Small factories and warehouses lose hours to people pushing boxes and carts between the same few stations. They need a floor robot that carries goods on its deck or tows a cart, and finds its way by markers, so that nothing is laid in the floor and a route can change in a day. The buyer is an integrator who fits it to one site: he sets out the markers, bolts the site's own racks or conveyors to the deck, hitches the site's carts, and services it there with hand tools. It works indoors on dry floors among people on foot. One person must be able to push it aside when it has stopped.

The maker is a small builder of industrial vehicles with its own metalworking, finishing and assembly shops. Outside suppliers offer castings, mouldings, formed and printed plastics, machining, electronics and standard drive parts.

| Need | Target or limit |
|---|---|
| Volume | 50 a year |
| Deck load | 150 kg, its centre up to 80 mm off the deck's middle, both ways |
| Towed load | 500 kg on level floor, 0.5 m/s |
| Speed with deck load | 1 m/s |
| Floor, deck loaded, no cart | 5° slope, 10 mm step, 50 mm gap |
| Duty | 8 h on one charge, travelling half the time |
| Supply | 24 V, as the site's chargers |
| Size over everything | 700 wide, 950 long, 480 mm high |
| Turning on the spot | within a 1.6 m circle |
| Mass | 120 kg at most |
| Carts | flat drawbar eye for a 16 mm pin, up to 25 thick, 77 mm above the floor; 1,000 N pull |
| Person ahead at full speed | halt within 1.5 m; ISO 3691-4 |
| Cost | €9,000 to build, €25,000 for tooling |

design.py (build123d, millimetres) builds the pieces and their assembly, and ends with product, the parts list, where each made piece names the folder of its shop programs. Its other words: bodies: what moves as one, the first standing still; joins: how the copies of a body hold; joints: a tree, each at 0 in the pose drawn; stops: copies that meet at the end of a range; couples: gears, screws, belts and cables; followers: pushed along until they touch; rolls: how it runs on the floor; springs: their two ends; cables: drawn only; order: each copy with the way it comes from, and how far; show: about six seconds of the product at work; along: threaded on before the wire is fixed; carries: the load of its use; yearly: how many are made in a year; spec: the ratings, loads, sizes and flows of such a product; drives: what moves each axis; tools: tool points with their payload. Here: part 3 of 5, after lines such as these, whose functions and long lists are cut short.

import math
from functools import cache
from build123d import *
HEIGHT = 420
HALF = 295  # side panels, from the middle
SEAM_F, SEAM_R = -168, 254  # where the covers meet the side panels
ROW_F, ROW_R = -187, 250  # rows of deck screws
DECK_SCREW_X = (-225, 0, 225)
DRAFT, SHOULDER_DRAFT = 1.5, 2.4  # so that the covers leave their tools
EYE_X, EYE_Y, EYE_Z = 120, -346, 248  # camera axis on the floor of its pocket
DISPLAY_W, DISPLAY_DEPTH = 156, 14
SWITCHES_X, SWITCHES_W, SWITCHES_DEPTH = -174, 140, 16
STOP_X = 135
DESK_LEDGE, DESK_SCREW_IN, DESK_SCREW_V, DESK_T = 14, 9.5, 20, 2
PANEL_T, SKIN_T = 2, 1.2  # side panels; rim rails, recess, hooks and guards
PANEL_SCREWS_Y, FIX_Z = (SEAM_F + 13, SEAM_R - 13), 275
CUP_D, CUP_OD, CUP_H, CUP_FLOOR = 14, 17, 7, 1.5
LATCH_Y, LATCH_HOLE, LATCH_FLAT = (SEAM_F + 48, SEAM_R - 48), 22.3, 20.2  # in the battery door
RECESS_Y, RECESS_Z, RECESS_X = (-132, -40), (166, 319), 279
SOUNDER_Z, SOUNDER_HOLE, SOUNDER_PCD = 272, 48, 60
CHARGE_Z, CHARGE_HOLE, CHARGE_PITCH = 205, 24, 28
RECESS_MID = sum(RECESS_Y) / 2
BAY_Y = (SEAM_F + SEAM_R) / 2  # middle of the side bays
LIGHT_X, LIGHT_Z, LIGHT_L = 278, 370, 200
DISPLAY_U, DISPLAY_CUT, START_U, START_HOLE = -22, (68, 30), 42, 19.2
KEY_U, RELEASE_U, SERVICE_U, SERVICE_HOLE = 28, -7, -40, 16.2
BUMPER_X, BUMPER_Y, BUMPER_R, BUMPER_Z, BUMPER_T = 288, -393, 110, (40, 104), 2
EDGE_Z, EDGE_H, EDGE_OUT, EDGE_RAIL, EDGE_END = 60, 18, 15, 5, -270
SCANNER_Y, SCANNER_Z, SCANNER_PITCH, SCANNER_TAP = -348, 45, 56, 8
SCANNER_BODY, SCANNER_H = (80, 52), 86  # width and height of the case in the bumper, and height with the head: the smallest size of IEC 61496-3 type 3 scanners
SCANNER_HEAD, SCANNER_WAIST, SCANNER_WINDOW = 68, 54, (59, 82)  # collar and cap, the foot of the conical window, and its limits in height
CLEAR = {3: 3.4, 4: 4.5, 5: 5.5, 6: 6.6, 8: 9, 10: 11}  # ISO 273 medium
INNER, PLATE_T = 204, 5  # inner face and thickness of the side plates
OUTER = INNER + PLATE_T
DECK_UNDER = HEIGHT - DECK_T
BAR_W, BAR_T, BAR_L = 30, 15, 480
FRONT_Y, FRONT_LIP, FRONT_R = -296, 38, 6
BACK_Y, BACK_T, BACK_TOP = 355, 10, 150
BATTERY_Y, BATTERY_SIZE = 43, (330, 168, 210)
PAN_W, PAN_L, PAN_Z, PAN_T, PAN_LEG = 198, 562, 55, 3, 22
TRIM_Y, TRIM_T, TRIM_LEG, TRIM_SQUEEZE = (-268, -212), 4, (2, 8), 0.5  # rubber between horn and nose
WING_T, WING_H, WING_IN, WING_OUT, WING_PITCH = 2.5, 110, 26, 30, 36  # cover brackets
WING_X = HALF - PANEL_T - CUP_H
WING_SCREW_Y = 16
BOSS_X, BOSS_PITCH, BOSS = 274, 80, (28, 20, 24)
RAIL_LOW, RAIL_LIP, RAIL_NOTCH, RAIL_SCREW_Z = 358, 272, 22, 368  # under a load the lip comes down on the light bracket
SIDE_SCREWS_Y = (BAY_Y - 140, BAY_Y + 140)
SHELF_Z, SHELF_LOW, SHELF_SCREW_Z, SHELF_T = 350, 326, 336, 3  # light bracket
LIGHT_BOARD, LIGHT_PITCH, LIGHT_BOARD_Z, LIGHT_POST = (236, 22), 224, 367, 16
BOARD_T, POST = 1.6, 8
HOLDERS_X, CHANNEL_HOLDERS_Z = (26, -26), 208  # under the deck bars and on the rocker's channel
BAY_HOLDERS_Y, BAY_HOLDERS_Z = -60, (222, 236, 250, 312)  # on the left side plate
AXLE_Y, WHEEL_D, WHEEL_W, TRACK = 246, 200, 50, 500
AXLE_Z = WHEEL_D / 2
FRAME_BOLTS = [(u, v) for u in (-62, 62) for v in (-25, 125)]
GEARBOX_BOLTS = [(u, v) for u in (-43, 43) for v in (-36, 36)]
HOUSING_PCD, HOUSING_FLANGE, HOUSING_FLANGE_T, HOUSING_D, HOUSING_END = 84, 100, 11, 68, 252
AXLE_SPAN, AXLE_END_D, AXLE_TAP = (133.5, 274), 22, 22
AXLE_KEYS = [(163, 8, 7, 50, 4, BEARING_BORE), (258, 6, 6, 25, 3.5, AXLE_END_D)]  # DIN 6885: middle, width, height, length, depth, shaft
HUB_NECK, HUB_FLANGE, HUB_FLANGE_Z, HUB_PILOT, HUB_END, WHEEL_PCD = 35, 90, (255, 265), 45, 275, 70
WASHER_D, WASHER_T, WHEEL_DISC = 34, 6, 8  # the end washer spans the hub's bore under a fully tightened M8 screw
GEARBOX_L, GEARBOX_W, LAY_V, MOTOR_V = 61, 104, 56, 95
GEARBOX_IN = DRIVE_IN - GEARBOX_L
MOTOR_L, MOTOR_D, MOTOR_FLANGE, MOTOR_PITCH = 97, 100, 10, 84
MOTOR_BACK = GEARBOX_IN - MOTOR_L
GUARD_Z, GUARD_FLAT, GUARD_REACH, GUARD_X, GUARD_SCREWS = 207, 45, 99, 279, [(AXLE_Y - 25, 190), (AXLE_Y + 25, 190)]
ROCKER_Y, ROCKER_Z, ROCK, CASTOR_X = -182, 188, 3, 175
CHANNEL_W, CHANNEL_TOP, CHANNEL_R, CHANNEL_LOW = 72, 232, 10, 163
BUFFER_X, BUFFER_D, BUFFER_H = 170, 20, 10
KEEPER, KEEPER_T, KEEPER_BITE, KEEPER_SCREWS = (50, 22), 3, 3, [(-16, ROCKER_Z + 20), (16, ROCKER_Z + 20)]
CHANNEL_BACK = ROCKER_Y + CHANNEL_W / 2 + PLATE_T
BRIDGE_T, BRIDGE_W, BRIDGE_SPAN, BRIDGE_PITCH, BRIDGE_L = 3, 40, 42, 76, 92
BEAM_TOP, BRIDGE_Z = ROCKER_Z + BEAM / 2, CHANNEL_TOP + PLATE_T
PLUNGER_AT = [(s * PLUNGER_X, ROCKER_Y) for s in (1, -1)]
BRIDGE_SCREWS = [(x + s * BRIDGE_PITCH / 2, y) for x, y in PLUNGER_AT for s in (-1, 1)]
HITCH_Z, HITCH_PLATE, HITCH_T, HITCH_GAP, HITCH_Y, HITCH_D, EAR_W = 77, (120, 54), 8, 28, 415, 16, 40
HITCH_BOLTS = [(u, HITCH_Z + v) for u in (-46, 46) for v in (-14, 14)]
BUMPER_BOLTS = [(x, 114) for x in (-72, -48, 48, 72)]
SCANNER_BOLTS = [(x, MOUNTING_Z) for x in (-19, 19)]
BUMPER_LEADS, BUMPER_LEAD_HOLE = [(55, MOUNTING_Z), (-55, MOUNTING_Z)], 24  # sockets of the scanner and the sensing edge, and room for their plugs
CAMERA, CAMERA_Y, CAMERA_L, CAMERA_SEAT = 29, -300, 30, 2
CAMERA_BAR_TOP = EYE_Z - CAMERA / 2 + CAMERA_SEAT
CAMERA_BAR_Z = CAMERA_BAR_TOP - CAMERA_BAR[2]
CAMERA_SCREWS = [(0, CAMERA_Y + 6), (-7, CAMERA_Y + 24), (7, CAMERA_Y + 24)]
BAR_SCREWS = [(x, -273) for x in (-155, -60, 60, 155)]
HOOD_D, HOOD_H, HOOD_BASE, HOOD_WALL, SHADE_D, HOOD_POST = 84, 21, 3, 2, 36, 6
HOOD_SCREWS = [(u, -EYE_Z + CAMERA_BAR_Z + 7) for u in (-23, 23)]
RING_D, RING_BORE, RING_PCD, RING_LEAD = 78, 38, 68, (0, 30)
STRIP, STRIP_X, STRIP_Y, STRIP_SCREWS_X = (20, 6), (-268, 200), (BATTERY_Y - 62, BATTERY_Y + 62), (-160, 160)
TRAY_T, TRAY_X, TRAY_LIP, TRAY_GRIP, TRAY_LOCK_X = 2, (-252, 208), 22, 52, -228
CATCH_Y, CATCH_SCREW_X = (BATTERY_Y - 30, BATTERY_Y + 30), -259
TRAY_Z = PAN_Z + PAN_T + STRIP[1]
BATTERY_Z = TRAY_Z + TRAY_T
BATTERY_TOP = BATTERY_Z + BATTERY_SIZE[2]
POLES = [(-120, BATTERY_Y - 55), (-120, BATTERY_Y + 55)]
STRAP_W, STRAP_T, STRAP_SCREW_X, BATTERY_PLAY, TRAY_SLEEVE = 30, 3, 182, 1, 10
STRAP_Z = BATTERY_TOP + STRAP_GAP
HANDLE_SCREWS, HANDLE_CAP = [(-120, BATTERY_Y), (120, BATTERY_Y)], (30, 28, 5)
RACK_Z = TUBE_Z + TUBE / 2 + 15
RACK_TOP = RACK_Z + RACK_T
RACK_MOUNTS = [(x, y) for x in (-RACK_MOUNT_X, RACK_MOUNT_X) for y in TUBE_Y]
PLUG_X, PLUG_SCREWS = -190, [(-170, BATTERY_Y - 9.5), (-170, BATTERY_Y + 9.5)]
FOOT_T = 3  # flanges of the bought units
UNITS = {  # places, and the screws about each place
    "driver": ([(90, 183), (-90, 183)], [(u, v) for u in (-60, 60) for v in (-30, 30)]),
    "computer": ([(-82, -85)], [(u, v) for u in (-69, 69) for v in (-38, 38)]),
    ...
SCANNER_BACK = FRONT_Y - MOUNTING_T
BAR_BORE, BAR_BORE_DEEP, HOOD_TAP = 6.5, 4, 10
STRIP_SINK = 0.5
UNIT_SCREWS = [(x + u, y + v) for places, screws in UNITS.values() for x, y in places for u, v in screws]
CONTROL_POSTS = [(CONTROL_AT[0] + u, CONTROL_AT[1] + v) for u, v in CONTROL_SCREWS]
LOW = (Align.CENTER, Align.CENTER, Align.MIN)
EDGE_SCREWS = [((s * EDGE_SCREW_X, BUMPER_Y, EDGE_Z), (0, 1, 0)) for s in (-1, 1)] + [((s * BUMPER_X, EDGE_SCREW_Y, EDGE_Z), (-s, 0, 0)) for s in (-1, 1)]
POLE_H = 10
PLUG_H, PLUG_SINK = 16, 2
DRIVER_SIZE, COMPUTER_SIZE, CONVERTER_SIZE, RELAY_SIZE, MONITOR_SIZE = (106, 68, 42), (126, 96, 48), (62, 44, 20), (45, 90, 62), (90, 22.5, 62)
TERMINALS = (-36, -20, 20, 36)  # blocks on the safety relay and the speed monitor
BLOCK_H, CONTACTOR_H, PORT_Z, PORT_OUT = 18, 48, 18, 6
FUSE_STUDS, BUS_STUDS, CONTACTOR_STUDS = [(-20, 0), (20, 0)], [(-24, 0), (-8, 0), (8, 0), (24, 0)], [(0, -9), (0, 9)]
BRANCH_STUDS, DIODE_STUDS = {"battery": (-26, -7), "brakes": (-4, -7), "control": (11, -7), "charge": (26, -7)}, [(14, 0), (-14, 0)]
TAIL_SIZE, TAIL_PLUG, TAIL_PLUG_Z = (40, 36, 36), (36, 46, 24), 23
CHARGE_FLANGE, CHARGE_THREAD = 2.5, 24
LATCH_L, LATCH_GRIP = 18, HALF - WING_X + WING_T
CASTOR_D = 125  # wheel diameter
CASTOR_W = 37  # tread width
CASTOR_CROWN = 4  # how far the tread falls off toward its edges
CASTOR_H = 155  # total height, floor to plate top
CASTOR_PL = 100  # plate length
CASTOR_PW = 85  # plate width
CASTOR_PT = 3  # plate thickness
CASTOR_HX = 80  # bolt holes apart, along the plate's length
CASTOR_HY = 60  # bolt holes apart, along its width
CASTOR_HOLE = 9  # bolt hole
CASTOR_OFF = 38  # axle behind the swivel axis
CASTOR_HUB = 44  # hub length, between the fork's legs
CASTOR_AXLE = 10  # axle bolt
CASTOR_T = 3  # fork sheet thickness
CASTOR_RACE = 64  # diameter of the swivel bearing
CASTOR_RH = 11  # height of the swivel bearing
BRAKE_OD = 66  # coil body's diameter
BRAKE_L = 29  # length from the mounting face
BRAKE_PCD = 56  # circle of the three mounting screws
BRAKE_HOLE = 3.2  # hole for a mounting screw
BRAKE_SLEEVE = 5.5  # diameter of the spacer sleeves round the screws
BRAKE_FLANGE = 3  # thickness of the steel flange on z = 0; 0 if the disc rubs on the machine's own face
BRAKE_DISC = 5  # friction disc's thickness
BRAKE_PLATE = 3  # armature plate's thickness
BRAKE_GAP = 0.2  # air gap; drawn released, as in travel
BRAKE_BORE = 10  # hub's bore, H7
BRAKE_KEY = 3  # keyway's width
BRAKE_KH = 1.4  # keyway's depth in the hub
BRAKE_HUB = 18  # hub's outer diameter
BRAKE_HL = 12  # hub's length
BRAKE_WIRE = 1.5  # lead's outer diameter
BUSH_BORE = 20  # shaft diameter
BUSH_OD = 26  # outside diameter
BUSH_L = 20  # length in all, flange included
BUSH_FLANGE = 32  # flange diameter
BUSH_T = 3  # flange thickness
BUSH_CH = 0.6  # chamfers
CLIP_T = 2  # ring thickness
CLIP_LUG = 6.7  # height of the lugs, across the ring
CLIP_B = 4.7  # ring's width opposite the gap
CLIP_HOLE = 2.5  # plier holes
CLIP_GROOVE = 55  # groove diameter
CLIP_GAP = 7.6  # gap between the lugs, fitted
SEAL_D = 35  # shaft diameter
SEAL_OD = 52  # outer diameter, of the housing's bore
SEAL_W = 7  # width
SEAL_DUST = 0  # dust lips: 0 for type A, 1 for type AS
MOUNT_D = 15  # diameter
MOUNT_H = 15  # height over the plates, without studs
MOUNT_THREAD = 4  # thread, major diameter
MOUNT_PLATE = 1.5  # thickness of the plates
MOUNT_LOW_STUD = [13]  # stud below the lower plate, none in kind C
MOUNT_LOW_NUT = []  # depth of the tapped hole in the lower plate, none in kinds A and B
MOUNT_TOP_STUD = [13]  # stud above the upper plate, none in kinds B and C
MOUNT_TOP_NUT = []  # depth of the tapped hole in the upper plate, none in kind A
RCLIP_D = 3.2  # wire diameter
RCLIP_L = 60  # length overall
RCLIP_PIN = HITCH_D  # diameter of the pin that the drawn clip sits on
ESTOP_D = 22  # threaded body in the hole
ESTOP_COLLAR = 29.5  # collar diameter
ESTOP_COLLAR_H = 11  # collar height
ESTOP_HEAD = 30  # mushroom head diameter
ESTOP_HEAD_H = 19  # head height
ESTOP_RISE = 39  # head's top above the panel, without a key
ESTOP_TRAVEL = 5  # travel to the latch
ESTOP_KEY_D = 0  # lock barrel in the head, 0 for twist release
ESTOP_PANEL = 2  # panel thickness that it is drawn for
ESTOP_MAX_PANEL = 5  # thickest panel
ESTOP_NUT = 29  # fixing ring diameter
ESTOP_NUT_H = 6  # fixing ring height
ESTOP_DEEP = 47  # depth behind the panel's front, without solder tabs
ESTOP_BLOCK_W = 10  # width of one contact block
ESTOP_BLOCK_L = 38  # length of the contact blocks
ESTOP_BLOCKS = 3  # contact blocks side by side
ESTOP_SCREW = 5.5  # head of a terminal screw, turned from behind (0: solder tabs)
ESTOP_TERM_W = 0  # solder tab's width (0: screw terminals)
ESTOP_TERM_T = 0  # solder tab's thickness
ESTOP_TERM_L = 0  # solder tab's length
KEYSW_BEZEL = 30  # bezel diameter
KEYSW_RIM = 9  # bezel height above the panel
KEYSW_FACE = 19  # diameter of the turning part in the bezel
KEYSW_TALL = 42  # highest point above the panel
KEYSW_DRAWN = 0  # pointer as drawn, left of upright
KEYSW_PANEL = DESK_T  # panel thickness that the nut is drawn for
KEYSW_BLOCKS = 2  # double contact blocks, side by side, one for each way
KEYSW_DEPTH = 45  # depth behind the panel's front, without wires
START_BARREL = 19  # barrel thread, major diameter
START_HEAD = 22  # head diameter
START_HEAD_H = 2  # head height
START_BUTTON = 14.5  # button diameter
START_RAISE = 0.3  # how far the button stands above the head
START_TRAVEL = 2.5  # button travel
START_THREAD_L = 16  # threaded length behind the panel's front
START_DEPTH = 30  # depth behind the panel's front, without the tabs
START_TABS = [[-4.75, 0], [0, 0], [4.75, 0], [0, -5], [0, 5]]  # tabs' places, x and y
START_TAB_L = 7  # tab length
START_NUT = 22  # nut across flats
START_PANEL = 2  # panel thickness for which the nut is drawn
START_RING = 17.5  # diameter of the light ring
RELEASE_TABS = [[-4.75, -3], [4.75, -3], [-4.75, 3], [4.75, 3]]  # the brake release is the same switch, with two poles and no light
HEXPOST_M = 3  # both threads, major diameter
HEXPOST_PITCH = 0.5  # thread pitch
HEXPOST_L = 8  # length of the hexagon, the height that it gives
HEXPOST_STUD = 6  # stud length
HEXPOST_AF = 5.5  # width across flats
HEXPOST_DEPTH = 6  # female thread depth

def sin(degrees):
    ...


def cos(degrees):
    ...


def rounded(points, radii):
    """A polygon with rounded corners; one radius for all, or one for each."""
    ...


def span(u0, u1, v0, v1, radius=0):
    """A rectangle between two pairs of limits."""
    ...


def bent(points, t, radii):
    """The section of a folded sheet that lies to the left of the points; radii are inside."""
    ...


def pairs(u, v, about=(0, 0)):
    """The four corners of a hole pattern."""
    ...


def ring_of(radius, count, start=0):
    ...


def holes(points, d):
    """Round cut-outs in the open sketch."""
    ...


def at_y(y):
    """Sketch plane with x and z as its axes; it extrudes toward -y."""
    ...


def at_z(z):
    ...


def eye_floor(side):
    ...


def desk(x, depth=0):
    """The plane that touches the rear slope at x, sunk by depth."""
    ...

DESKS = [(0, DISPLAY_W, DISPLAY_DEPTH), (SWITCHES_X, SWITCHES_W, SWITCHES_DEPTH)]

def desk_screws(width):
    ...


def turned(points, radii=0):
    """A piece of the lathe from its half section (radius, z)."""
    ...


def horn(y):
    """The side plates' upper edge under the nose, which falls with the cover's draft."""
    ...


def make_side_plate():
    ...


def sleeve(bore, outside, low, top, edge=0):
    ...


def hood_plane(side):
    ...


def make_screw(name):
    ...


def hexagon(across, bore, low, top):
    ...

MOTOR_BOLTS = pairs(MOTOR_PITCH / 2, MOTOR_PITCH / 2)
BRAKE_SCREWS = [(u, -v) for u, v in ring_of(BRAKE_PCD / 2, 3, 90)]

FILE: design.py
def edge_sweep(section):
    """A section (outward, up) drawn along the bumper's wall."""
    with BuildPart() as strip:
        with BuildLine() as path:
            FilletPolyline(*[(x, y, EDGE_Z) for x, y in ((BUMPER_X, EDGE_END), (BUMPER_X, BUMPER_Y), (-BUMPER_X, BUMPER_Y), (-BUMPER_X, EDGE_END))], radius=BUMPER_R)
        with BuildSketch(Plane((BUMPER_X, EDGE_END, EDGE_Z), x_dir=(1, 0, 0), z_dir=(0, -1, 0))):
            add(section)
        sweep(path=path.line)
    return strip.part


def make_edge_rail():
    with BuildPart() as rail:
        add(edge_sweep(span(0, EDGE_RAIL, -EDGE_H / 2 - 1, EDGE_H / 2 + 1, [0, 1, 1, 0])))
        with Locations([Plane(p, z_dir=n) for p, n in EDGE_SCREWS]):
            Hole(4 / 2, EDGE_RAIL)
    return rail.part


def make_edge_rubber():
    with BuildSketch() as section:
        add(span(EDGE_RAIL, EDGE_OUT, -EDGE_H / 2, EDGE_H / 2, [0, 7, 7, 0]))
        add(span(EDGE_RAIL + 2, EDGE_OUT - 2, 2 - EDGE_H / 2, EDGE_H / 2 - 2, [0.5, 5, 5, 0.5]), mode=Mode.SUBTRACT)
    return edge_sweep(section.sketch)


def make_scanner():
    (wide, high), (low, top), head = SCANNER_BODY, SCANNER_WINDOW, SCANNER_HEAD / 2
    with BuildPart() as scanner:
        with BuildSketch():
            RectangleRounded(wide, wide, 6)
        extrude(amount=high)
        add(turned([(0, high), (head, high), (head, low), (SCANNER_WAIST / 2, low), (head - 2, top), (head, top), (head, SCANNER_H), (0, SCANNER_H)], [0, 0, 1, 0, 0, 0, 2, 0]))
        with GridLocations(SCANNER_PITCH, SCANNER_PITCH, 2, 2):
            Cylinder(5 / 2, SCANNER_TAP, align=LOW, mode=Mode.SUBTRACT)
    return scanner.part


def make_camera():
    with BuildPart() as camera:
        with BuildSketch(at_y(CAMERA_Y + CAMERA_L)):
            RectangleRounded(CAMERA, CAMERA, 2)
        extrude(amount=CAMERA_L)
        with Locations(at_y(CAMERA_Y)):  # C-mount lens
            add(turned([(0, 0), (12.7, 0), (12.7, 4), (14, 4), (14, 12), (13, 12), (13, 18), (14, 18), (14, 36), (12, 36), (11, 33), (0, 35)]))
        with Locations((0, CAMERA_Y + CAMERA_L, 0)):
            Box(13, 8, 6)
        with Locations([(u, y, -CAMERA / 2) for u, y in CAMERA_SCREWS]):
            Cylinder(3 / 2, 5.5, align=LOW, mode=Mode.SUBTRACT)
    return camera.part


def make_battery():
    with BuildPart() as battery:
        with Locations((0, BATTERY_Y, BATTERY_Z)):
            Box(*BATTERY_SIZE, align=LOW)
        fillet(battery.edges(), 5)
        with Locations([(*p, BATTERY_TOP) for p in POLES]):
            Cylinder(9, POLE_H, align=LOW)
    return battery.part


def make_battery_handle():
    """It lies flat, and its band pulls up out of the end caps."""
    with BuildPart() as handle:
        with BuildSketch(at_z(1.5)):
            add(span(HANDLE_SCREWS[0][0] + 8, HANDLE_SCREWS[1][0] - 8, BATTERY_Y - 11, BATTERY_Y + 11))
        extrude(amount=3)
        with BuildSketch():
            with Locations(HANDLE_SCREWS):
                RectangleRounded(*HANDLE_CAP[:2], 6)
            holes(HANDLE_SCREWS, CLEAR[5])
        extrude(amount=HANDLE_CAP[2])
    return handle.part


def make_battery_socket():
    with BuildPart() as socket:
        with BuildSketch(at_z(RACK_Z - PLUG_H)):
            add(span(PLUG_X, PLUG_X + 48, BATTERY_Y - 18.5, BATTERY_Y + 18.5, 2))
        extrude(amount=PLUG_H)
        with Locations(at(PLUG_SCREWS, RACK_Z - PLUG_H, OVER)):
            CounterBoreHole(CLEAR[3] / 2, BAR_BORE / 2, PLUG_SINK)  # the heads lie sunk, clear of the battery's handle
        with Locations((PLUG_X, BATTERY_Y, RACK_Z - PLUG_H / 2)):
            Box(28, 32, 10.96, mode=Mode.SUBTRACT)  # its spring contacts grip the plug
    return socket.part


def make_battery_plug():
    with BuildPart() as plug:
        with BuildSketch(at_z(RACK_Z - PLUG_H)):
            add(span(PLUG_X - 33, PLUG_X, BATTERY_Y - 18.5, BATTERY_Y + 18.5, 2))
        extrude(amount=PLUG_H)
        with Locations((PLUG_X, BATTERY_Y, RACK_Z - PLUG_H / 2)):
            Box(27, 32, 11)
    return plug.part


def boxed(name, foot, size, fins=0, blocks=(), studs=()):
    """A bought unit in a case on a flange, with its cooling fins, terminal blocks and studs."""
    with BuildPart() as unit:
        with BuildSketch():
            RectangleRounded(*foot, 3)
            holes(UNITS[name][1], CLEAR[4])
        extrude(amount=FOOT_T)
        with BuildSketch():
            RectangleRounded(*size[:2], 2)
        extrude(amount=size[2])
        if fins:
            with BuildSketch(at_z(size[2])):
                with GridLocations((size[0] - 4) / fins, 0, fins, 1):
                    Rectangle(5, size[1])
            extrude(amount=-8, mode=Mode.SUBTRACT)
        for place, box in blocks:
            with Locations(place):
                Box(*box)
        for u, v in studs:
            with Locations((u, v, size[2])):
                Cylinder(3, 9, align=LOW)
                add(hexagon(10, 5, 0, 6))
    return unit.part


def make_driver():
    rows = [((u, s * DRIVER_SIZE[1] / 2, PORT_Z), (w, 2 * PORT_OUT, 14)) for s in (-1, 1) for u, w in ((-28, 36), (12, 18), (38, 18))[:2 if s > 0 else 3]]
    return boxed("driver", (130, 80), DRIVER_SIZE, 10, rows)


def make_computer():
    rows = [((u, s * COMPUTER_SIZE[1] / 2, PORT_Z), (16, 2 * PORT_OUT, 12)) for s in (-1, 1) for u in (-40, 0, 40)]
    return boxed("computer", (150, 100), COMPUTER_SIZE, 12, rows)


def make_converter():
    return boxed("converter", (84, 44), CONVERTER_SIZE, 6)


def make_fuse_holder():
    return boxed("fuse", (96, 26), (70, 26, BLOCK_H), 0, [((0, 0, BLOCK_H + 2), (22, 12, 4))], FUSE_STUDS)


def make_minus_bus():
    return boxed("bus", (96, 22), (70, 22, BLOCK_H), 0, (), BUS_STUDS)


def make_branch_fuses():
    blades = [((u, 9, BLOCK_H), (5, 13, 16)) for name, (u, _) in BRANCH_STUDS.items() if name != "battery"]
    return boxed("branch", (96, 34), (70, 34, BLOCK_H), 0, blades, BRANCH_STUDS.values())


def make_charge_diode():
    return boxed("diode", (74, 28), (52, 28, BLOCK_H), 0, (), DIODE_STUDS)


def make_contactor():
    coil, resistor = ((19, 0, PORT_Z), (2 * PORT_OUT, 14, 10)), ((12, 0, CONTACTOR_H), (8, 30, 14))
    return boxed("contactor", (40, 64), (38, 38, CONTACTOR_H), 0, [coil, resistor], CONTACTOR_STUDS)


def make_tail_socket():
    with BuildPart() as socket:
        add(boxed("tail", (40, 64), TAIL_SIZE))
        with Locations((0, TAIL_SIZE[1] / 2, TAIL_PLUG_Z)):
            Box(30, 25, 17.96, mode=Mode.SUBTRACT)  # its spring contacts grip the plug
    return socket.part


def make_tail_plug():
    with BuildPart() as plug:
        with BuildSketch(at_y(TAIL_SIZE[1] / 2 + TAIL_PLUG[1])), Locations((0, TAIL_PLUG_Z)):
            RectangleRounded(TAIL_PLUG[0], TAIL_PLUG[2], 3)
        extrude(amount=TAIL_PLUG[1])
        with Locations((0, TAIL_SIZE[1] / 2, TAIL_PLUG_Z)):
            Box(30, 24, 18)
    return plug.part


def make_safety_relay():
    return boxed("relay", (RELAY_SIZE[0], 112), RELAY_SIZE, 0, [((0, v, RELAY_SIZE[2]), (RELAY_SIZE[0] - 3, 12, 12)) for v in TERMINALS])


def make_speed_monitor():
    return boxed("monitor", (112, MONITOR_SIZE[1]), MONITOR_SIZE, 0, [((u, 0, MONITOR_SIZE[2]), (12, MONITOR_SIZE[1] - 3, 12)) for u in TERMINALS])

def make_sounder():
    with BuildPart() as sounder:
        add(turned([(0, -32), (SOUNDER_HOLE / 2 - 0.5, -32), (SOUNDER_HOLE / 2 - 0.5, 0), (38, 0), (38, 8), (35, 11), (0, 11)]))
        with BuildSketch(at_z(11)):  # louvres
            with GridLocations(0, 4, 1, 17):
                Rectangle(80, 2)
            Circle(33, mode=Mode.INTERSECT)
        extrude(amount=-2, mode=Mode.SUBTRACT)
        with Locations(ring_of(SOUNDER_PCD / 2, 3, 90)):
            Cylinder(3 / 2, 6.5, align=LOW, mode=Mode.SUBTRACT)
    return sounder.part


def make_charge_socket():
    with BuildPart() as socket:
        with BuildSketch():
            RectangleRounded(35, 35, 3)
            holes(pairs(CHARGE_PITCH / 2, CHARGE_PITCH / 2), CLEAR[3])
        extrude(amount=CHARGE_FLANGE)
        add(sleeve(0, CHARGE_HOLE - 0.5, -22, 0))
        add(sleeve(19, CHARGE_THREAD, 0, 14))
        add(sleeve(0, 16, 0, 12))
        with Locations([(u, 0, 12) for u in (-4, 4)]):  # the contacts lie sunk in the insulator
            Hole(1.5, 10)
        with Locations([(0, v, 12) for v in (-5, 5)]):  # pilot contacts, which the charger's plug bridges
            Hole(0.8, 10)
    return socket.part


def make_charge_cap():
    r, grip = CHARGE_THREAD / 2, 14.5
    with BuildPart() as cap:
        add(turned([(r, 5), (grip, 5), (grip, 14), (17.5, 14), (17.5, 16.5), (11, 16.5), (10, 15.5), (0, 15.5), (0, 14), (r, 14)], [0, 1, 0, 0, 1, 0, 0, 0, 0, 0]))
        with BuildSketch(at_z(9)), PolarLocations(grip + 0.3, 24):  # flutes
            Circle(1)
        extrude(amount=5, mode=Mode.SUBTRACT)
    return cap.part


def make_display():
    with BuildPart() as display:
        with BuildSketch():
            RectangleRounded(DISPLAY_CUT[0] + 6, DISPLAY_CUT[1] + 6, 2)
        extrude(amount=2.5)
        with BuildSketch(at_z(2.5)):
            Rectangle(60, 22)
        extrude(amount=-0.6, mode=Mode.SUBTRACT)
        with BuildSketch():
            RectangleRounded(DISPLAY_CUT[0] - 0.2, DISPLAY_CUT[1] - 0.2, 1)
        extrude(amount=-22)
        with BuildSketch(at_y(0)):  # snap barbs
            for s in (-1, 1):
                add(rounded([(s * (DISPLAY_CUT[0] / 2 + u), z) for u, z in ((-0.5, -DESK_T), (0.5, -DESK_T), (-0.5, -9))], 0))
        extrude(amount=5, both=True)
    return display.part


def make_service_socket():
    return turned([(0, -20), (8, -20), (8, 0), (10, 0), (10, 3), (7, 3), (7, 10), (5.5, 10), (5.5, 2), (0, 2)])


def make_service_nut():
    return hexagon(19, 16, -DESK_T - 3, -DESK_T)


def make_latch_housing():
    with BuildPart() as housing:
        add(sleeve(14.1, 22, -LATCH_L, 0))
        Box(30, LATCH_FLAT - 0.2, 50, mode=Mode.INTERSECT)
        add(turned([(7.05, 0), (15, 0), (15, 1), (13, 3), (9.1, 3), (9.1, 1), (7.05, 1)]))
    return housing.part


def make_latch_spindle():
    with BuildPart() as spindle:
        add(turned([(2.5, -LATCH_L - 0.2), (7, -LATCH_L - 0.2), (7, 1.05), (9, 1.05), (9, 3), (0, 3), (0, -10), (2.5, -10)]))
        with BuildSketch(at_z(-LATCH_L - 3.2)):
            Rectangle(8, 8)
            Circle(2.5, mode=Mode.SUBTRACT)
        extrude(amount=3)
        with Locations((0, 0, 3)):  # coin slot
            Box(2, 20, 3, mode=Mode.SUBTRACT)
    return spindle.part


def make_latch_nut():
    return hexagon(27, 22, -PANEL_T - 4, -PANEL_T)


def make_latch_cam():
    hub = -LATCH_L - 0.2
    with BuildPart() as cam:
        with BuildSketch(at_y(0)):
            add(bent([(32, -LATCH_GRIP), (19, -LATCH_GRIP), (13, hub), (-10, hub)], 3, 1))
        extrude(amount=9, both=True)
        Box(8.05, 8.05, 60, mode=Mode.SUBTRACT)
    return cam.part


def make_castor_plate():
    with BuildPart() as plate:
        with Locations((0, 0, -CASTOR_PT / 2)):
            Box(CASTOR_PL, CASTOR_PW, CASTOR_PT)
        fillet(plate.edges().filter_by(Axis.Z), 2.5 * CASTOR_PT)
        with GridLocations(CASTOR_HX, CASTOR_HY, 2, 2):
            Hole(CASTOR_HOLE / 2)
        with Locations((0, 0, -CASTOR_PT)):  # upper ball race
            Cone(0.36 * CASTOR_RACE, 0.46 * CASTOR_RACE, 0.45 * CASTOR_RH, rotation=(180, 0, 0), align=(Align.CENTER, Align.CENTER, Align.MIN))
        floor = CASTOR_PT + CASTOR_RH + CASTOR_T
        with Locations((0, 0, -floor - 0.2)):  # king pin, riveted under the fork
            Cylinder(CASTOR_AXLE / 2 + 1, floor + 0.2 - CASTOR_PT, align=LOW)
        with Locations((0, 0, -floor - 0.2)):
            Cone(0.8 * CASTOR_AXLE + 1, 0.6 * CASTOR_AXLE, 0.3 * CASTOR_AXLE, rotation=(180, 0, 0), align=(Align.CENTER, Align.CENTER, Align.MIN))
        Cylinder(0.8 * CASTOR_AXLE, CASTOR_PT, mode=Mode.SUBTRACT)  # the pin's head lies sunk in the plate
    return plate.part


def make_castor_fork():
    top, axle = -CASTOR_PT - CASTOR_RH, CASTOR_D / 2 - CASTOR_H
    with BuildPart() as fork:
        with BuildSketch(Plane.YZ):  # bent sheet: a crown and two legs
            with Locations((0, top - CASTOR_H)):
                RectangleRounded(CASTOR_HUB + 2 * CASTOR_T, 2 * CASTOR_H, 2.5 * CASTOR_T)
                RectangleRounded(CASTOR_HUB, 2 * CASTOR_H - 2 * CASTOR_T, 1.5 * CASTOR_T, mode=Mode.SUBTRACT)
        extrude(amount=2 * CASTOR_D, both=True)
        with BuildSketch(Plane.XZ):  # outline from the side
            with Locations((-CASTOR_OFF, axle)):
                Circle(1.3 * CASTOR_AXLE)
            with Locations((0, top - CASTOR_RH / 2)):
                Rectangle(CASTOR_RACE, CASTOR_RH)
            make_hull()
        extrude(amount=CASTOR_D, both=True, mode=Mode.INTERSECT)
        with Locations((0, 0, top)):  # lower ball race
            Cone(CASTOR_RACE / 2, 0.46 * CASTOR_RACE, 0.5 * CASTOR_RH, align=(Align.CENTER, Align.CENTER, Align.MIN))
        with Locations((0, 0, top)):
            Cylinder(CASTOR_AXLE / 2 + 1.1, 3 * CASTOR_RH, mode=Mode.SUBTRACT)
        with Locations(Location((-CASTOR_OFF, 0, axle), (90, 0, 0))):
            Cylinder(CASTOR_AXLE / 2, CASTOR_HUB + 2 * CASTOR_T + 1.6 * CASTOR_AXLE)
        for side in (-1, 1):  # bolt head and nut
            with BuildSketch(Plane((-CASTOR_OFF, side * (CASTOR_HUB / 2 + CASTOR_T), axle), (1, 0, 0), (0, side, 0))):
                RegularPolygon(0.8 * CASTOR_AXLE, 6, major_radius=False)
            extrude(amount=0.65 * CASTOR_AXLE)
    return fork.part


def make_castor_wheel():
    with BuildPart() as wheel:
        axle, r, half = (-CASTOR_OFF, 0, CASTOR_D / 2 - CASTOR_H), CASTOR_D / 2, CASTOR_W / 2
        with BuildSketch(Plane(axle)) as section:  # the crowned tread scrubs little as it swivels
            with BuildLine():
                tread = ThreePointArc((r - CASTOR_CROWN, -half), (r, 0), (r - CASTOR_CROWN, half))
                Polyline(tread @ 1, (0, half), (0, -half), tread @ 0)
            make_face()
            fillet(section.vertices().sort_by(Axis.X)[-2:], CASTOR_CROWN)
        revolve(axis=Axis(axle, (0, 1, 0)))
        for side in (-1, 1):
            with Locations(Location((-CASTOR_OFF, side * CASTOR_W / 2, CASTOR_D / 2 - CASTOR_H), (90, 0, 0))):
                Cylinder(0.38 * CASTOR_D, 0.06 * CASTOR_W, mode=Mode.SUBTRACT)  # the rim lies in from the tread
                Cylinder(0.33 * CASTOR_D, 0.6 * CASTOR_W, mode=Mode.SUBTRACT)
        with Locations(Location((-CASTOR_OFF, 0, CASTOR_D / 2 - CASTOR_H), (90, 0, 0))):
            Cylinder(0.9 * CASTOR_AXLE + 2, CASTOR_HUB - 0.4)
            Cylinder(CASTOR_AXLE / 2 + 0.1, 2 * CASTOR_HUB, mode=Mode.SUBTRACT)
    return wheel.part


def brake_helper(d, low, high):
    """Upright round bars where the three screws pass."""
    with BuildPart() as bars:
        with Locations(*[(BRAKE_PCD / 2 * math.cos(math.radians(a)), BRAKE_PCD / 2 * math.sin(math.radians(a)), (low + high) / 2) for a in (90, 210, 330)]):
            Cylinder(d / 2, high - low)
    return bars.part


def make_brake_body():
    low = BRAKE_FLANGE + BRAKE_DISC + BRAKE_PLATE + BRAKE_GAP
    with BuildPart() as body:
        with Locations((0, 0, (low + BRAKE_L) / 2)):
            Cylinder(BRAKE_OD / 2, BRAKE_L - low)
        chamfer(body.edges().group_by(Axis.Z)[-1], 0.01 * BRAKE_OD)
        with Locations((0, 0, BRAKE_L)):
            Cylinder(BRAKE_PCD * 0.36, 1.6, mode=Mode.SUBTRACT)  # shallow recess on the back
        add(brake_helper(BRAKE_SLEEVE, 0, low + 1))
        if BRAKE_FLANGE:
            with Locations((0, 0, BRAKE_FLANGE / 2)):
                Cylinder(BRAKE_OD / 2, BRAKE_FLANGE)
        with Locations((0, 0, BRAKE_L / 2)):
            Cylinder(BRAKE_HUB / 2 + 0.5, BRAKE_L, mode=Mode.SUBTRACT)
        add(brake_helper(BRAKE_HOLE, 0, BRAKE_L), mode=Mode.SUBTRACT)
        with Locations((0, -BRAKE_OD / 2, low + 0.3 * (BRAKE_L - low))):
            Box(2 * BRAKE_WIRE + 1, 6, BRAKE_WIRE + 1, mode=Mode.SUBTRACT)  # where the leads come out
    return body.part


def make_brake_plate():
    low = BRAKE_FLANGE + BRAKE_DISC + BRAKE_GAP
    with BuildPart() as plate:
        with Locations((0, 0, low + BRAKE_PLATE / 2)):
            Cylinder(BRAKE_OD / 2 - 0.5, BRAKE_PLATE)
            Cylinder(BRAKE_HUB / 2 + 0.5, BRAKE_PLATE, mode=Mode.SUBTRACT)
        add(brake_helper(BRAKE_SLEEVE + 0.4, low, low + BRAKE_PLATE), mode=Mode.SUBTRACT)  # it slides on the sleeves
    return plate.part


def make_brake_rotor():
    with BuildPart() as rotor:
        with Locations((0, 0, BRAKE_FLANGE + (BRAKE_GAP + BRAKE_DISC) / 2)):
            Cylinder((BRAKE_PCD - BRAKE_SLEEVE) / 2 - 1, BRAKE_DISC)
        with Locations((0, 0, BRAKE_FLANGE + (BRAKE_GAP + BRAKE_HL) / 2)):
            Cylinder(BRAKE_HUB / 2, BRAKE_HL)
            Cylinder(BRAKE_BORE / 2, BRAKE_HL, mode=Mode.SUBTRACT)
            Box(BRAKE_KEY, BRAKE_BORE / 2 + BRAKE_KH, BRAKE_HL, align=(Align.CENTER, Align.MIN, Align.CENTER), mode=Mode.SUBTRACT)
    return rotor.part


def make_bush_bush():
    with BuildPart() as bush:
        with Locations((0, 0, BUSH_T - BUSH_L)):
            Cylinder(BUSH_OD / 2, BUSH_L, align=(Align.CENTER, Align.CENTER, Align.MIN))
        Cylinder(BUSH_FLANGE / 2, BUSH_T, align=(Align.CENTER, Align.CENTER, Align.MIN))
        Cylinder(BUSH_BORE / 2, 3 * BUSH_L, mode=Mode.SUBTRACT)
        rims = bush.edges().filter_by(GeomType.CIRCLE).group_by(Axis.Z)
        chamfer(rims[0] + rims[-1], BUSH_CH)
    return bush.part


def make_clip_ring():
    outer = CLIP_GROOVE / 2  # it presses on the groove's floor
    reach, across = outer - CLIP_LUG + CLIP_HOLE, CLIP_GAP / 2 + CLIP_HOLE  # a plier hole from the middle of the ring, and of the gap
    turn = math.asin(across / reach)
    with BuildPart() as ring:
        with BuildSketch() as flat:
            Circle(outer + CLIP_B)
            with Locations((0, -0.2 * CLIP_B)):
                Circle(outer - 0.8 * CLIP_B, mode=Mode.SUBTRACT)  # off centre: the ring thins towards its lugs
            with Locations(Location((0, 0, 0), (0, 0, math.degrees(turn)))):
                with Locations((-CLIP_GAP / 4, -outer)):
                    Rectangle(2 * CLIP_HOLE + CLIP_GAP / 2, 2 * CLIP_LUG)
            mirror(about=Plane.YZ)
            Circle(outer, mode=Mode.INTERSECT)
            Rectangle(CLIP_GAP, 2 * outer, align=(Align.CENTER, Align.MAX), mode=Mode.SUBTRACT)
            fillet(flat.vertices(), 0.2 * CLIP_B)
            with Locations(*[(side * across, -reach * math.cos(turn)) for side in (-1, 1)]):
                Circle(CLIP_HOLE / 2, mode=Mode.SUBTRACT)  # for the pliers
        extrude(amount=CLIP_T)
    return ring.part


def make_seal_seal():
    r, h, w = SEAL_D / 2, (SEAL_OD - SEAL_D) / 2, SEAL_W  # h is the room between shaft and housing
    ring = [(0.93, 0), (1, 0.1), (1, 0.9), (0.93, 1), (0.76, 1), (0.72, 0.95), (0.72, 0.28)]
    # the lip touches the shaft at 0.72 of the width: steep (45 deg) on the oil side, shallow (25 deg) on the air side
    lip = [(0.3, 0.28), (0.25, 0.42), (0.3, 0.56), (0.3, 0.76), (0.36, 0.8), (0.36, 0.88), (0.3, 0.95), (0.23, 0.95), (0, 0.72), (0.205, 0.28), (0.22, 0)]
    with BuildPart() as seal:
        with BuildSketch(Plane.XZ):
            with BuildLine():
                Polyline(*[(r + a * h, b * w) for a, b in ring], *[(r + a * w, b * w) for a, b in lip], close=True)
            make_face()
            with Locations((r + 0.34 * w, 0.66 * w)):
                Circle(0.07 * w)  # the garter spring, in its groove, a little to the air side of the edge
            if SEAL_DUST:
                with BuildLine():
                    Polyline(*[(r + a * w, b * w) for a, b in [(0.25, 0.02), (0.25, 0.2), (0, 0.1), (0, 0.04)]], close=True)
                make_face()
        revolve(axis=Axis.Z)
    return seal.part


def mount_helper(studs, nuts):
    low = (Align.CENTER, Align.CENTER, Align.MIN)
    with BuildPart() as plate:
        Cylinder(MOUNT_D / 2 - 0.3, MOUNT_PLATE, align=low)
        for length in studs:
            with Locations((0, 0, -length)):
                Cylinder(MOUNT_THREAD / 2, length + 0.1, align=low)
            chamfer(plate.faces().sort_by(Axis.Z)[0].edges(), 0.12 * MOUNT_THREAD)
        for depth in nuts:  # a closed bush, riveted in the plate and buried in the rubber
            Cylinder(0.78 * MOUNT_THREAD, depth + 1, align=low)
            Cylinder(MOUNT_THREAD / 2, depth, align=low, mode=Mode.SUBTRACT)
    return plate.part


def make_mount_lower_plate():
    return mount_helper(MOUNT_LOW_STUD, MOUNT_LOW_NUT)


def make_mount_rubber_body():
    with BuildPart() as rubber:
        with Locations((0, 0, MOUNT_H / 2)):
            Cylinder(MOUNT_D / 2, MOUNT_H - 2 * MOUNT_PLATE)
        for depth in MOUNT_LOW_NUT:
            Cylinder(0.78 * MOUNT_THREAD + 0.02, 2 * depth + 2.04, mode=Mode.SUBTRACT)
        for depth in MOUNT_TOP_NUT:
            with Locations((0, 0, MOUNT_H)):
                Cylinder(0.78 * MOUNT_THREAD + 0.02, 2 * depth + 2.04, mode=Mode.SUBTRACT)
    return rubber.part


def make_mount_upper_plate():
    with BuildPart() as plate:
        with Locations(Location((0, 0, MOUNT_H), (180, 0, 0))):
            add(mount_helper(MOUNT_TOP_STUD, MOUNT_TOP_NUT))
    return plate.part


def make_rclip_clip():
    grip = (RCLIP_PIN + RCLIP_D) / 2 + 0.05  # the wire's middle, round the pin
    loop, bend = 2.4 * RCLIP_D, 2 * RCLIP_D
    # the bends before and behind the pin have their centres at (-x, y) and (x, y); the loop's is at (back, loop)
    y = 3.2 * RCLIP_D
    x = math.sqrt((grip + bend) ** 2 - y ** 2)
    back = -x - math.sqrt((bend + loop) ** 2 - (y - loop) ** 2)
    f, g = loop / (loop + bend), grip / (grip + bend)
    tip = RCLIP_L + back - loop - RCLIP_D / 2
    with BuildPart() as clip:
        with BuildLine() as wire:
            Line((tip, 0), (back, 0))
            a = TangentArc((back, 0), (back + f * (-x - back), loop + f * (y - loop)), tangent=(-1, 0))
            b = TangentArc(a @ 1, (-g * x, g * y), tangent=a % 1)
            c = TangentArc(b @ 1, (g * x, g * y), tangent=b % 1)
            TangentArc(c @ 1, (x + 0.77 * bend, y - 0.64 * bend), tangent=c % 1)  # the lip
        with BuildSketch(Plane((tip, 0, 0), z_dir=(-1, 0, 0))):
            Circle(RCLIP_D / 2)
        sweep(path=wire.line)
        chamfer(clip.faces().filter_by(Plane.YZ).sort_by(Axis.X)[-1].edges(), 0.2 * RCLIP_D)
    return clip.part


def make_estop_body():
    with BuildPart() as body:
        Cylinder(ESTOP_COLLAR / 2, ESTOP_COLLAR_H, align=(Align.CENTER, Align.CENTER, Align.MIN))
        fillet(body.edges().group_by(Axis.Z)[-1], 1.2)
        Cylinder(ESTOP_D / 2, ESTOP_MAX_PANEL + ESTOP_NUT_H + 2, rotation=(180, 0, 0), align=(Align.CENTER, Align.CENTER, Align.MIN))
        with Locations((0, 0, ESTOP_COLLAR_H)):
            Cylinder(0.41 * ESTOP_D + 0.15, 2 * ESTOP_TRAVEL + 2, mode=Mode.SUBTRACT)  # the head's stem slides here
    return body.part


def make_estop_head():
    with BuildPart() as head:
        with Locations((0, 0, ESTOP_RISE - ESTOP_HEAD_H / 2)):
            Cylinder(ESTOP_HEAD / 2, ESTOP_HEAD_H)
        fillet(head.edges().group_by(Axis.Z)[-1], 0.5 * ESTOP_HEAD_H)
        fillet(head.edges().group_by(Axis.Z)[0], 1.5)
        with Locations((0, 0, ESTOP_COLLAR_H - 0.8)):
            Cylinder(0.41 * ESTOP_D, ESTOP_RISE - ESTOP_COLLAR_H - 2, align=(Align.CENTER, Align.CENTER, Align.MIN))
        if ESTOP_KEY_D:
            with Locations((0, 0, ESTOP_RISE - 1)):
                Cylinder(ESTOP_KEY_D / 2, 5, align=(Align.CENTER, Align.CENTER, Align.MIN))
            with Locations((0, 0, ESTOP_RISE + 4)):
                Box(2, 0.55 * ESTOP_KEY_D, 6, mode=Mode.SUBTRACT)  # keyway
        else:
            with BuildSketch(Plane.XY.offset(ESTOP_RISE)):  # arrows that show the way to turn
                for a in (0, 120, 240):
                    SlotArc(CenterArc((0, 0), 0.19 * ESTOP_HEAD, a, 60), 0.035 * ESTOP_HEAD)
                    with Locations(Location((0.19 * ESTOP_HEAD * math.cos(math.radians(a)), 0.19 * ESTOP_HEAD * math.sin(math.radians(a)), 0), (0, 0, a + 30))):
                        RegularPolygon(0.07 * ESTOP_HEAD, 3)
            extrude(amount=-0.7, mode=Mode.SUBTRACT)
    return head.part


def make_estop_nut():
    with BuildPart() as nut:
        with Locations((0, 0, -ESTOP_PANEL - ESTOP_NUT_H / 2)):
            Cylinder(ESTOP_NUT / 2, ESTOP_NUT_H)
            with PolarLocations(ESTOP_NUT / 2, 12):
                Cylinder(0.05 * ESTOP_NUT, ESTOP_NUT_H, mode=Mode.SUBTRACT)
            Cylinder(ESTOP_D / 2, ESTOP_NUT_H, mode=Mode.SUBTRACT)
    return nut.part


def make_estop_contacts():
    top = -ESTOP_MAX_PANEL - ESTOP_NUT_H - 2
    with BuildPart() as contacts:
        with Locations((0, 0, top - 3)):
            Box(ESTOP_COLLAR, ESTOP_COLLAR, 6)  # coupling on the body's end
        fillet(contacts.edges().filter_by(Axis.Z), 2)
        with Locations((0, 0, (top - 6 - ESTOP_DEEP) / 2)):
            with GridLocations(ESTOP_BLOCK_W, 0, ESTOP_BLOCKS, 1):
                Box(ESTOP_BLOCK_W - 0.3, ESTOP_BLOCK_L, ESTOP_DEEP + top - 6)
        if ESTOP_SCREW:
            with GridLocations(ESTOP_BLOCK_W, ESTOP_BLOCK_L, ESTOP_BLOCKS, 2):
                with Locations((0, 0, 8 - ESTOP_DEEP)):
                    Box(4.5, 12, 4.5, mode=Mode.SUBTRACT)  # the wire goes in at the block's end
            with GridLocations(ESTOP_BLOCK_W, ESTOP_BLOCK_L - 10, ESTOP_BLOCKS, 2):
                with Locations((0, 0, -ESTOP_DEEP)):
                    Cylinder(ESTOP_SCREW / 2 + 0.5, 6, mode=Mode.SUBTRACT)
                with Locations((0, 0, 2.2 - ESTOP_DEEP)):
                    Cylinder(ESTOP_SCREW / 2, 2.4)  # terminal screw, sunk
                with Locations((0, 0, 1 - ESTOP_DEEP)):
                    Box(ESTOP_SCREW, 1, 1.6, mode=Mode.SUBTRACT)
        else:
            with Locations((0, 0, -ESTOP_DEEP - ESTOP_TERM_L / 2)):
                with GridLocations(ESTOP_BLOCK_W, ESTOP_BLOCK_L - 1.6 * ESTOP_TERM_W, ESTOP_BLOCKS, 2):
                    Box(ESTOP_TERM_W, ESTOP_TERM_T, ESTOP_TERM_L)
    return contacts.part


def make_keysw_head():
    with BuildPart() as head:
        with Locations((0, 0, KEYSW_RIM / 2)):
            Cylinder(KEYSW_BEZEL / 2, KEYSW_RIM)
        chamfer(head.edges().group_by(Axis.Z)[-1], 1.5)
        with Locations((0, 0, -8)):
            Cylinder(11, 16)  # M22 barrel through the panel
        with Locations((0, 11.5, -0.4 * KEYSW_PANEL)):
            Box(3, 2.4, 0.8 * KEYSW_PANEL)  # lug that sits in the hole's notch
        with Locations((0, 0, KEYSW_RIM / 2 + 1)):
            Cylinder(KEYSW_FACE / 2 + 0.15, KEYSW_RIM - 2, mode=Mode.SUBTRACT)  # pocket for the turning part
        with Locations((0, 0, -9)):
            Cylinder(8, 14, mode=Mode.SUBTRACT)
    return head.part


def make_keysw_nut():
    with BuildPart() as nut:
        with Locations((0, 0, -KEYSW_PANEL - 2.5)):
            Cylinder(14.3, 5)
            Cylinder(11, 5, mode=Mode.SUBTRACT)
            with PolarLocations(14.6, 12):
                Cylinder(1.2, 5, mode=Mode.SUBTRACT)  # grips for the ring spanner
    return nut.part


def make_keysw_lock():
    with BuildPart() as lock:
        with Locations((0, 0, KEYSW_RIM / 2 + 1.75)):
            Cylinder(KEYSW_FACE / 2, KEYSW_RIM - 0.5)
        chamfer(lock.edges().group_by(Axis.Z)[-1], 0.6)
        with Locations((0, 0, (KEYSW_RIM + KEYSW_TALL) / 2 - 6)):
            Box(2, 8, KEYSW_TALL - KEYSW_RIM - 12)  # the key's blade
        with BuildSketch(Plane.YZ):
            with Locations((0, KEYSW_TALL - 10)):
                RectangleRounded(24, 20, 7)
            with Locations((0, KEYSW_TALL - 5)):
                Circle(2.5, mode=Mode.SUBTRACT)  # for a key ring
        extrude(amount=1, both=True)
    return lock.part.rotate(Axis.Z, KEYSW_DRAWN)


def make_keysw_contacts():
    deep = KEYSW_DEPTH - 20
    with BuildPart() as block:
        with Locations((0, 0, -16)):
            Box(30, 34, 8)  # carrier, clamped on the barrel
        with Locations((0, 0, -14)):
            Cylinder(11.05, 4, mode=Mode.SUBTRACT)
        with Locations((0, 0, -20 - deep / 2)):
            with GridLocations(20, 1, KEYSW_BLOCKS, 1):
                Box(9.8, 40, deep)
        with Locations((0, 0, -KEYSW_DEPTH)):
            with GridLocations(20, 30, KEYSW_BLOCKS, 2):
                Cylinder(3.3, 8, mode=Mode.SUBTRACT)
        with Locations((0, 0, -KEYSW_DEPTH + 3)):
            with GridLocations(20, 30, KEYSW_BLOCKS, 2):
                Cylinder(2.9, 2)  # terminal screws
                with Locations((0, 0, -1)):
                    Box(5, 0.8, 1.2, mode=Mode.SUBTRACT)
        with Locations((0, 0, -KEYSW_DEPTH + 8)):
            with GridLocations(20, 40, KEYSW_BLOCKS, 2):
                Box(5, 8, 4, mode=Mode.SUBTRACT)  # wire entries
    return block.part


def make_start_ring():
    return sleeve(START_BUTTON + 0.2, START_RING, START_HEAD_H - 1, START_HEAD_H)


def push_switch(tabs):
    with BuildPart() as body:
        with Locations((0, 0, START_HEAD_H / 2)):
            Cylinder(START_HEAD / 2, START_HEAD_H)
        chamfer(body.edges().sort_by(Axis.Z)[-1], 0.8)
        with Locations((0, 0, -START_THREAD_L / 2)):
            Cylinder(START_BARREL / 2, START_THREAD_L)
        with Locations((0, 0, -START_DEPTH / 2)):
            Cylinder(START_BARREL / 2 - 1, START_DEPTH)  # plastic switch block
        with Locations(*[(x, y, -START_DEPTH - START_TAB_L / 2) for x, y in tabs]):
            Box(0.5, 2.2 if START_BARREL < 14 else 2.8, START_TAB_L)
        with Locations(*[Location((x, y, -START_DEPTH - START_TAB_L + 2), (0, 90, 0)) for x, y in tabs]):
            Cylinder(0.6, 1, mode=Mode.SUBTRACT)
        with Locations((0, 0, START_HEAD_H - 2.6 - START_TRAVEL)):
            Cylinder(START_BUTTON / 2 + 0.1, 9, align=(Align.CENTER, Align.CENTER, Align.MIN), mode=Mode.SUBTRACT)
    return body.part


def make_start_body():
    with BuildPart() as body:
        add(push_switch(START_TABS))
        add(sleeve(0, START_RING + 0.05, START_HEAD_H - 1, START_HEAD_H), mode=Mode.SUBTRACT)
    return body.part


def make_release_body():
    return push_switch(RELEASE_TABS)


def make_start_button():
    with BuildPart() as button:
        with Locations((0, 0, START_HEAD_H - 2.5)):
            Cylinder(START_BUTTON / 2, 2.5 + START_RAISE, align=(Align.CENTER, Align.CENTER, Align.MIN))
        fillet(button.edges().sort_by(Axis.Z)[-1], 0.25)
    return button.part


def make_start_nut():
    with BuildPart() as nut:
        with BuildSketch(Plane.XY.offset(-START_PANEL)):
            RegularPolygon(START_NUT / 2, 6, major_radius=False)
            Circle(START_BARREL / 2 + 0.04, mode=Mode.SUBTRACT)
        extrude(amount=-3)
    return nut.part


def make_hexpost_standoff():
    up, down = (Align.CENTER, Align.CENTER, Align.MIN), (Align.CENTER, Align.CENTER, Align.MAX)
    with BuildPart() as standoff:
        Cylinder(0.59 * HEXPOST_AF, HEXPOST_L, align=up)
        chamfer(standoff.edges().filter_by(GeomType.CIRCLE), 0.08 * HEXPOST_AF)  # turned ends, which cut the hexagon's corners
        with BuildSketch():
            RegularPolygon(HEXPOST_AF / 2, 6, major_radius=False, rotation=30)
        extrude(amount=HEXPOST_L, mode=Mode.INTERSECT)
        with Locations((0, 0, HEXPOST_L)):
            Cylinder(HEXPOST_M / 2, HEXPOST_DEPTH, align=down, mode=Mode.SUBTRACT)  # female thread, at its major diameter
        Cylinder(HEXPOST_M / 2 - 0.65 * HEXPOST_PITCH, 1.5 * HEXPOST_PITCH, align=down)  # undercut
        with Locations((0, 0, -1.5 * HEXPOST_PITCH)):
            Cylinder(HEXPOST_M / 2, HEXPOST_STUD - 1.5 * HEXPOST_PITCH, align=down)  # stud
        chamfer(standoff.edges().group_by(Axis.Z)[0], 0.6 * HEXPOST_PITCH)
    return standoff.part


# ---- Places
X, Y, Z = (1, 0, 0), (0, 1, 0), (0, 0, 1)
NX, NY, NZ = (-1, 0, 0), (0, -1, 0), (0, 0, -1)
HERE, OVER = Location(), Rot(180, 0, 0)


def facing(point, way, x_dir=None):
    """A place whose z points along way."""
    return Plane(point, x_dir=x_dir, z_dir=way).location


def at(points, z=0, turn=HERE):
    return [Pos(*p, z) * turn for p in points]


def on(frames, *places):
    """Each of the places in each of the frames."""
    return [frame * place for frame in frames for place in places]


def spot(place, *point):
    return tuple((place * Pos(*point)).position)


SIDES = [HERE, Pos(0, 2 * BAY_Y, 0) * Rot(0, 0, 180)]  # left, right
DRIVES = [facing((0, AXLE_Y, AXLE_Z), (s, 0, 0), (0, s, 0)) for s in (1, -1)]
LAYSHAFTS, MOTORS = on(DRIVES, Pos(0, LAY_V, 0)), on(DRIVES, Pos(0, MOTOR_V, 0))
BRAKES = on(MOTORS, Pos(0, 0, MOTOR_BACK) * OVER)
KEY_SEATS = [facing((0, shaft / 2 - deep, middle), Y, Z) for middle, _, _, _, deep, shaft in AXLE_KEYS]
AXLE_ENDS = [Pos(0, 0, HUB_END + WASHER_T), Pos(0, 0, AXLE_SPAN[0] - WASHER_T) * OVER]
PIVOT = facing((0, ROCKER_Y, ROCKER_Z), Y, NX)
CASTORS = [Pos(s * CASTOR_X, ROCKER_Y, CASTOR_H) * Rot(0, 0, -90) for s in (1, -1)]
BUFFERS = at([(s * BUFFER_X, ROCKER_Y) for s in (1, -1)], CHANNEL_TOP, OVER)
PLUNGERS = at(PLUNGER_AT, BEAM_TOP)
HITCH = Pos(0, HITCH_Y, HITCH_Z + HITCH_GAP / 2 + HITCH_T)
TRIMS = [facing((s * (INNER + PLATE_T / 2), *horn(TRIM_Y[0])), (0, cos(DRAFT), sin(DRAFT)), NX) for s in (1, -1)]
BUMPER_SOCKETS = [facing((x, FRONT_Y, z), NY) for x, z in BUMPER_LEADS]
WINGS = on(SIDES, Pos(0, SEAM_F, FIX_Z), Pos(0, SEAM_R, FIX_Z) * OVER)  # front left, rear left, rear right, front right
BOSSES = on([WINGS[k] for k in (0, 3, 1, 2)], *[Pos(BOSS_X, 0, s * BOSS_PITCH / 2) for s in (-1, 1)])
LIGHTS = on(SIDES, facing((LIGHT_X, BAY_Y, LIGHT_BOARD_Z), X, Y))
LIGHT_HOLES = [(s * LIGHT_PITCH / 2, 0) for s in (-1, 1)]
HOODS = [hood_plane(s).location for s in (1, -1)]
EYES = [eye_floor(s).location for s in (1, -1)]
DISPLAY_DESK, SWITCH_DESK = [desk(x, depth).location for x, _, depth in DESKS]
DESK_HOLES = on([DISPLAY_DESK], *at(desk_screws(DISPLAY_W))) + on([SWITCH_DESK], *at(desk_screws(SWITCHES_W)))
DISPLAY, START = on([DISPLAY_DESK], *at([(DISPLAY_U, 0), (START_U, 0)], DESK_T))
KEY, RELEASE, SERVICE = on([SWITCH_DESK], *at([(KEY_U, 0), (RELEASE_U, 0), (SERVICE_U, 0)], DESK_T))
STOP = desk(STOP_X).location
SOUNDER, CHARGE = [facing((RECESS_X, RECESS_MID, z), X, Y) for z in (SOUNDER_Z, CHARGE_Z)]
CHARGE_HOLES = on([CHARGE], *at(pairs(CHARGE_PITCH / 2, CHARGE_PITCH / 2)))
LATCHES = on(SIDES[1:], *[facing((HALF, y, FIX_Z), X, way) for y, way in zip(LATCH_Y, (NY, Y))])
MOUNTS = at(RACK_MOUNTS, RACK_Z - MOUNT_H)
UNIT = {name: at(places, RACK_TOP) for name, (places, _) in UNITS.items()}
CONTROL_Z = RACK_TOP + POST
CHANNEL_FRONT = 2 * ROCKER_Y - CHANNEL_BACK
HOLDERS = [
    *[facing((x, y, DECK_UNDER - BAR_T), NZ, Y) for y in (ROW_F, ROW_R) for x in HOLDERS_X],
    *[facing((OUTER, BAY_HOLDERS_Y, z), X, Y) for z in BAY_HOLDERS_Z], *[facing((x, CHANNEL_FRONT, CHANNEL_HOLDERS_Z), NY, Z) for x in HOLDERS_X]]

# The screws of drives, rocker, hitch and bumper are set with medium-strength threadlocker, and the listed threads are plain
SCREWS = {  # size, and the places of the heads
    "Deck screw": ("ISO7046 M6x16", at([(x, y) for x in DECK_SCREW_X for y in (ROW_F, ROW_R)], HEIGHT)),
    "Housing screw": ("ISO4762 M8x20", on(DRIVES, *at(ring_of(HOUSING_PCD / 2, 4), INNER + HOUSING_FLANGE_T))),
    "Gearbox screw": ("ISO4762 M6x70", on(DRIVES, *at(GEARBOX_BOLTS, GEARBOX_IN, OVER))),
    "Motor screw": ("ISO4762 M6x20", on(MOTORS, *at(MOTOR_BOLTS, GEARBOX_IN - MOTOR_FLANGE, OVER))),
    "Brake screw": ("ISO4762 M3x35", on(MOTORS, *at(BRAKE_SCREWS, MOTOR_BACK - BRAKE_L, OVER))),
    "Frame screw": ("ISO4762 M10x16", on(DRIVES, *at(FRAME_BOLTS, OUTER))),
    "Axle screw": ("ISO4762 M8x20", on(DRIVES, *AXLE_ENDS)),
    "Wheel screw": ("ISO4762 M8x16", on(DRIVES, *at(ring_of(WHEEL_PCD / 2, 6), HUB_FLANGE_Z[1] + WHEEL_DISC))),
    "Guard screw": ("ISO7380 M5x6", [facing((s * (OUTER + SKIN_T), y, z), (s, 0, 0)) for s in (1, -1) for y, z in GUARD_SCREWS]),
    "Rail screw": ("ISO7380 M5x6", on(SIDES, *[facing((OUTER + SKIN_T, y, RAIL_SCREW_Z), X) for y in SIDE_SCREWS_Y])),

    "Light bracket screw": ("ISO7380 M5x8", on(SIDES, *[facing((OUTER + SHELF_T, y, SHELF_SCREW_Z), X) for y in SIDE_SCREWS_Y])),
    "Light board screw": ("ISO4762 M3x6", on(LIGHTS, *at(LIGHT_HOLES, -LIGHT_POST - BOARD_T, OVER))),
    "Cover bracket screw": ("ISO7380 M5x8", on(WINGS, *[facing((OUTER + WING_T, -WING_SCREW_Y, s * WING_PITCH / 2), X) for s in (-1, 1)])),
    "Cover screw": ("ISO7380 M5x10", on(BOSSES, facing((0, WING_T, 0), Y))),
    "Panel screw": ("ISO7380 M5x8", [facing((WING_X + CUP_FLOOR, y, FIX_Z), X) for y in PANEL_SCREWS_Y]),
    "Castor bolt": ("ISO4017 M8x12", on(CASTORS, *at(pairs(CASTOR_HX / 2, CASTOR_HY / 2), -CASTOR_PT, OVER))),
    "Keeper screw": ("ISO7380 M5x8", [facing((x, CHANNEL_BACK + KEEPER_T, z), Y) for x, z in KEEPER_SCREWS]),
    "Bridge screw": ("ISO4762 M6x10", at(BRIDGE_SCREWS, BRIDGE_Z + BRIDGE_T)),
    "Hitch screw": ("ISO4762 M8x16", [facing((x, BACK_Y + HITCH_T, z), Y) for x, z in HITCH_BOLTS]),
    "Bumper screw": ("ISO7380 M6x10", [facing((x, SCANNER_BACK, z), NY) for x, z in BUMPER_BOLTS]),
    "Scanner screw": ("ISO7380 M5x8", at(pairs(SCANNER_PITCH / 2, SCANNER_PITCH / 2, (0, SCANNER_Y)), SCANNER_Z - BUMPER_T, OVER)),
    "Scanner bracket screw": ("ISO7380 M5x10", [facing((x, FRONT_Y, z), Y) for x, z in SCANNER_BOLTS]),
    "Edge screw": ("ISO7380 M4x6", [facing(p, n) * Pos(0, 0, BUMPER_T) for p, n in EDGE_SCREWS]),
    "Camera screw": ("ISO4762 M3x12", at([(s * EYE_X + u, y) for s in (1, -1) for u, y in CAMERA_SCREWS], CAMERA_BAR_Z + BAR_BORE_DEEP, OVER)),
    "Camera bar screw": ("ISO4762 M5x20", at(BAR_SCREWS, CAMERA_BAR_TOP)),
    "Hood screw": ("ISO4762 M3x10", on(HOODS, *at(HOOD_SCREWS, HOOD_BASE))),
    "Infrared board screw": ("TAPPING 2.9x9.5", on(HOODS, *at(ring_of(RING_PCD / 2, 3, 30), HOOD_BASE + HOOD_POST + BOARD_T))),
    "Strip screw": ("ISO10642 M3x10", at([(x, y) for x in STRIP_SCREWS_X for y in STRIP_Y], TRAY_Z - STRIP_SINK)),
    "Tray screw": ("ISO4762 M6x16", at([(TRAY_LOCK_X, y) for y in STRIP_Y], BATTERY_Z)),
    "Catch screw": ("ISO4762 M5x6", at([(CATCH_SCREW_X, y) for y in CATCH_Y], PAN_Z + PAN_T)),
    "Strap screw": ("ISO7380 M5x8", at([(s * STRAP_SCREW_X, BATTERY_Y) for s in (-1, 1)], BATTERY_Z + STRAP_T)),
    "Handle screw": ("ISO7380 M5x10", at(HANDLE_SCREWS, STRAP_Z + STRAP_T + HANDLE_CAP[2])),
    "Unit screw": ("ISO4762 M4x8", at(UNIT_SCREWS, RACK_TOP + FOOT_T)),
    "Controller screw": ("ISO4762 M3x6", at(CONTROL_POSTS, CONTROL_Z + BOARD_T)),
    "Battery socket screw": ("ISO7380 M3x20", at(PLUG_SCREWS, RACK_Z - PLUG_H + PLUG_SINK, OVER)),
    "Desk screw": ("ISO7380 M3x10", on(DESK_HOLES, Pos(0, 0, DESK_T))),
    "Sounder screw": ("ISO4762 M3x6", on([SOUNDER], *at(ring_of(SOUNDER_PCD / 2, 3, 90), -SKIN_T, OVER))),
    "Charge socket screw": ("ISO7380 M3x10", on(CHARGE_HOLES, Pos(0, 0, CHARGE_FLANGE))),
    "Latch screw": ("ISO7380 M5x8", on(LATCHES, Pos(0, 0, -LATCH_L - 3.2) * OVER))}


def screws(name):
    size, places = SCREWS[name]
    return [place * make_screw(size) for place in places]


def copies(places, piece):
    return [place * piece for place in places]


if __name__ == "__main__":
    assembly = Compound(children=[
        *copies([Pos(INNER, 0, 0), Pos(-OUTER, 0, 0)], make_side_plate()),  # Side plate
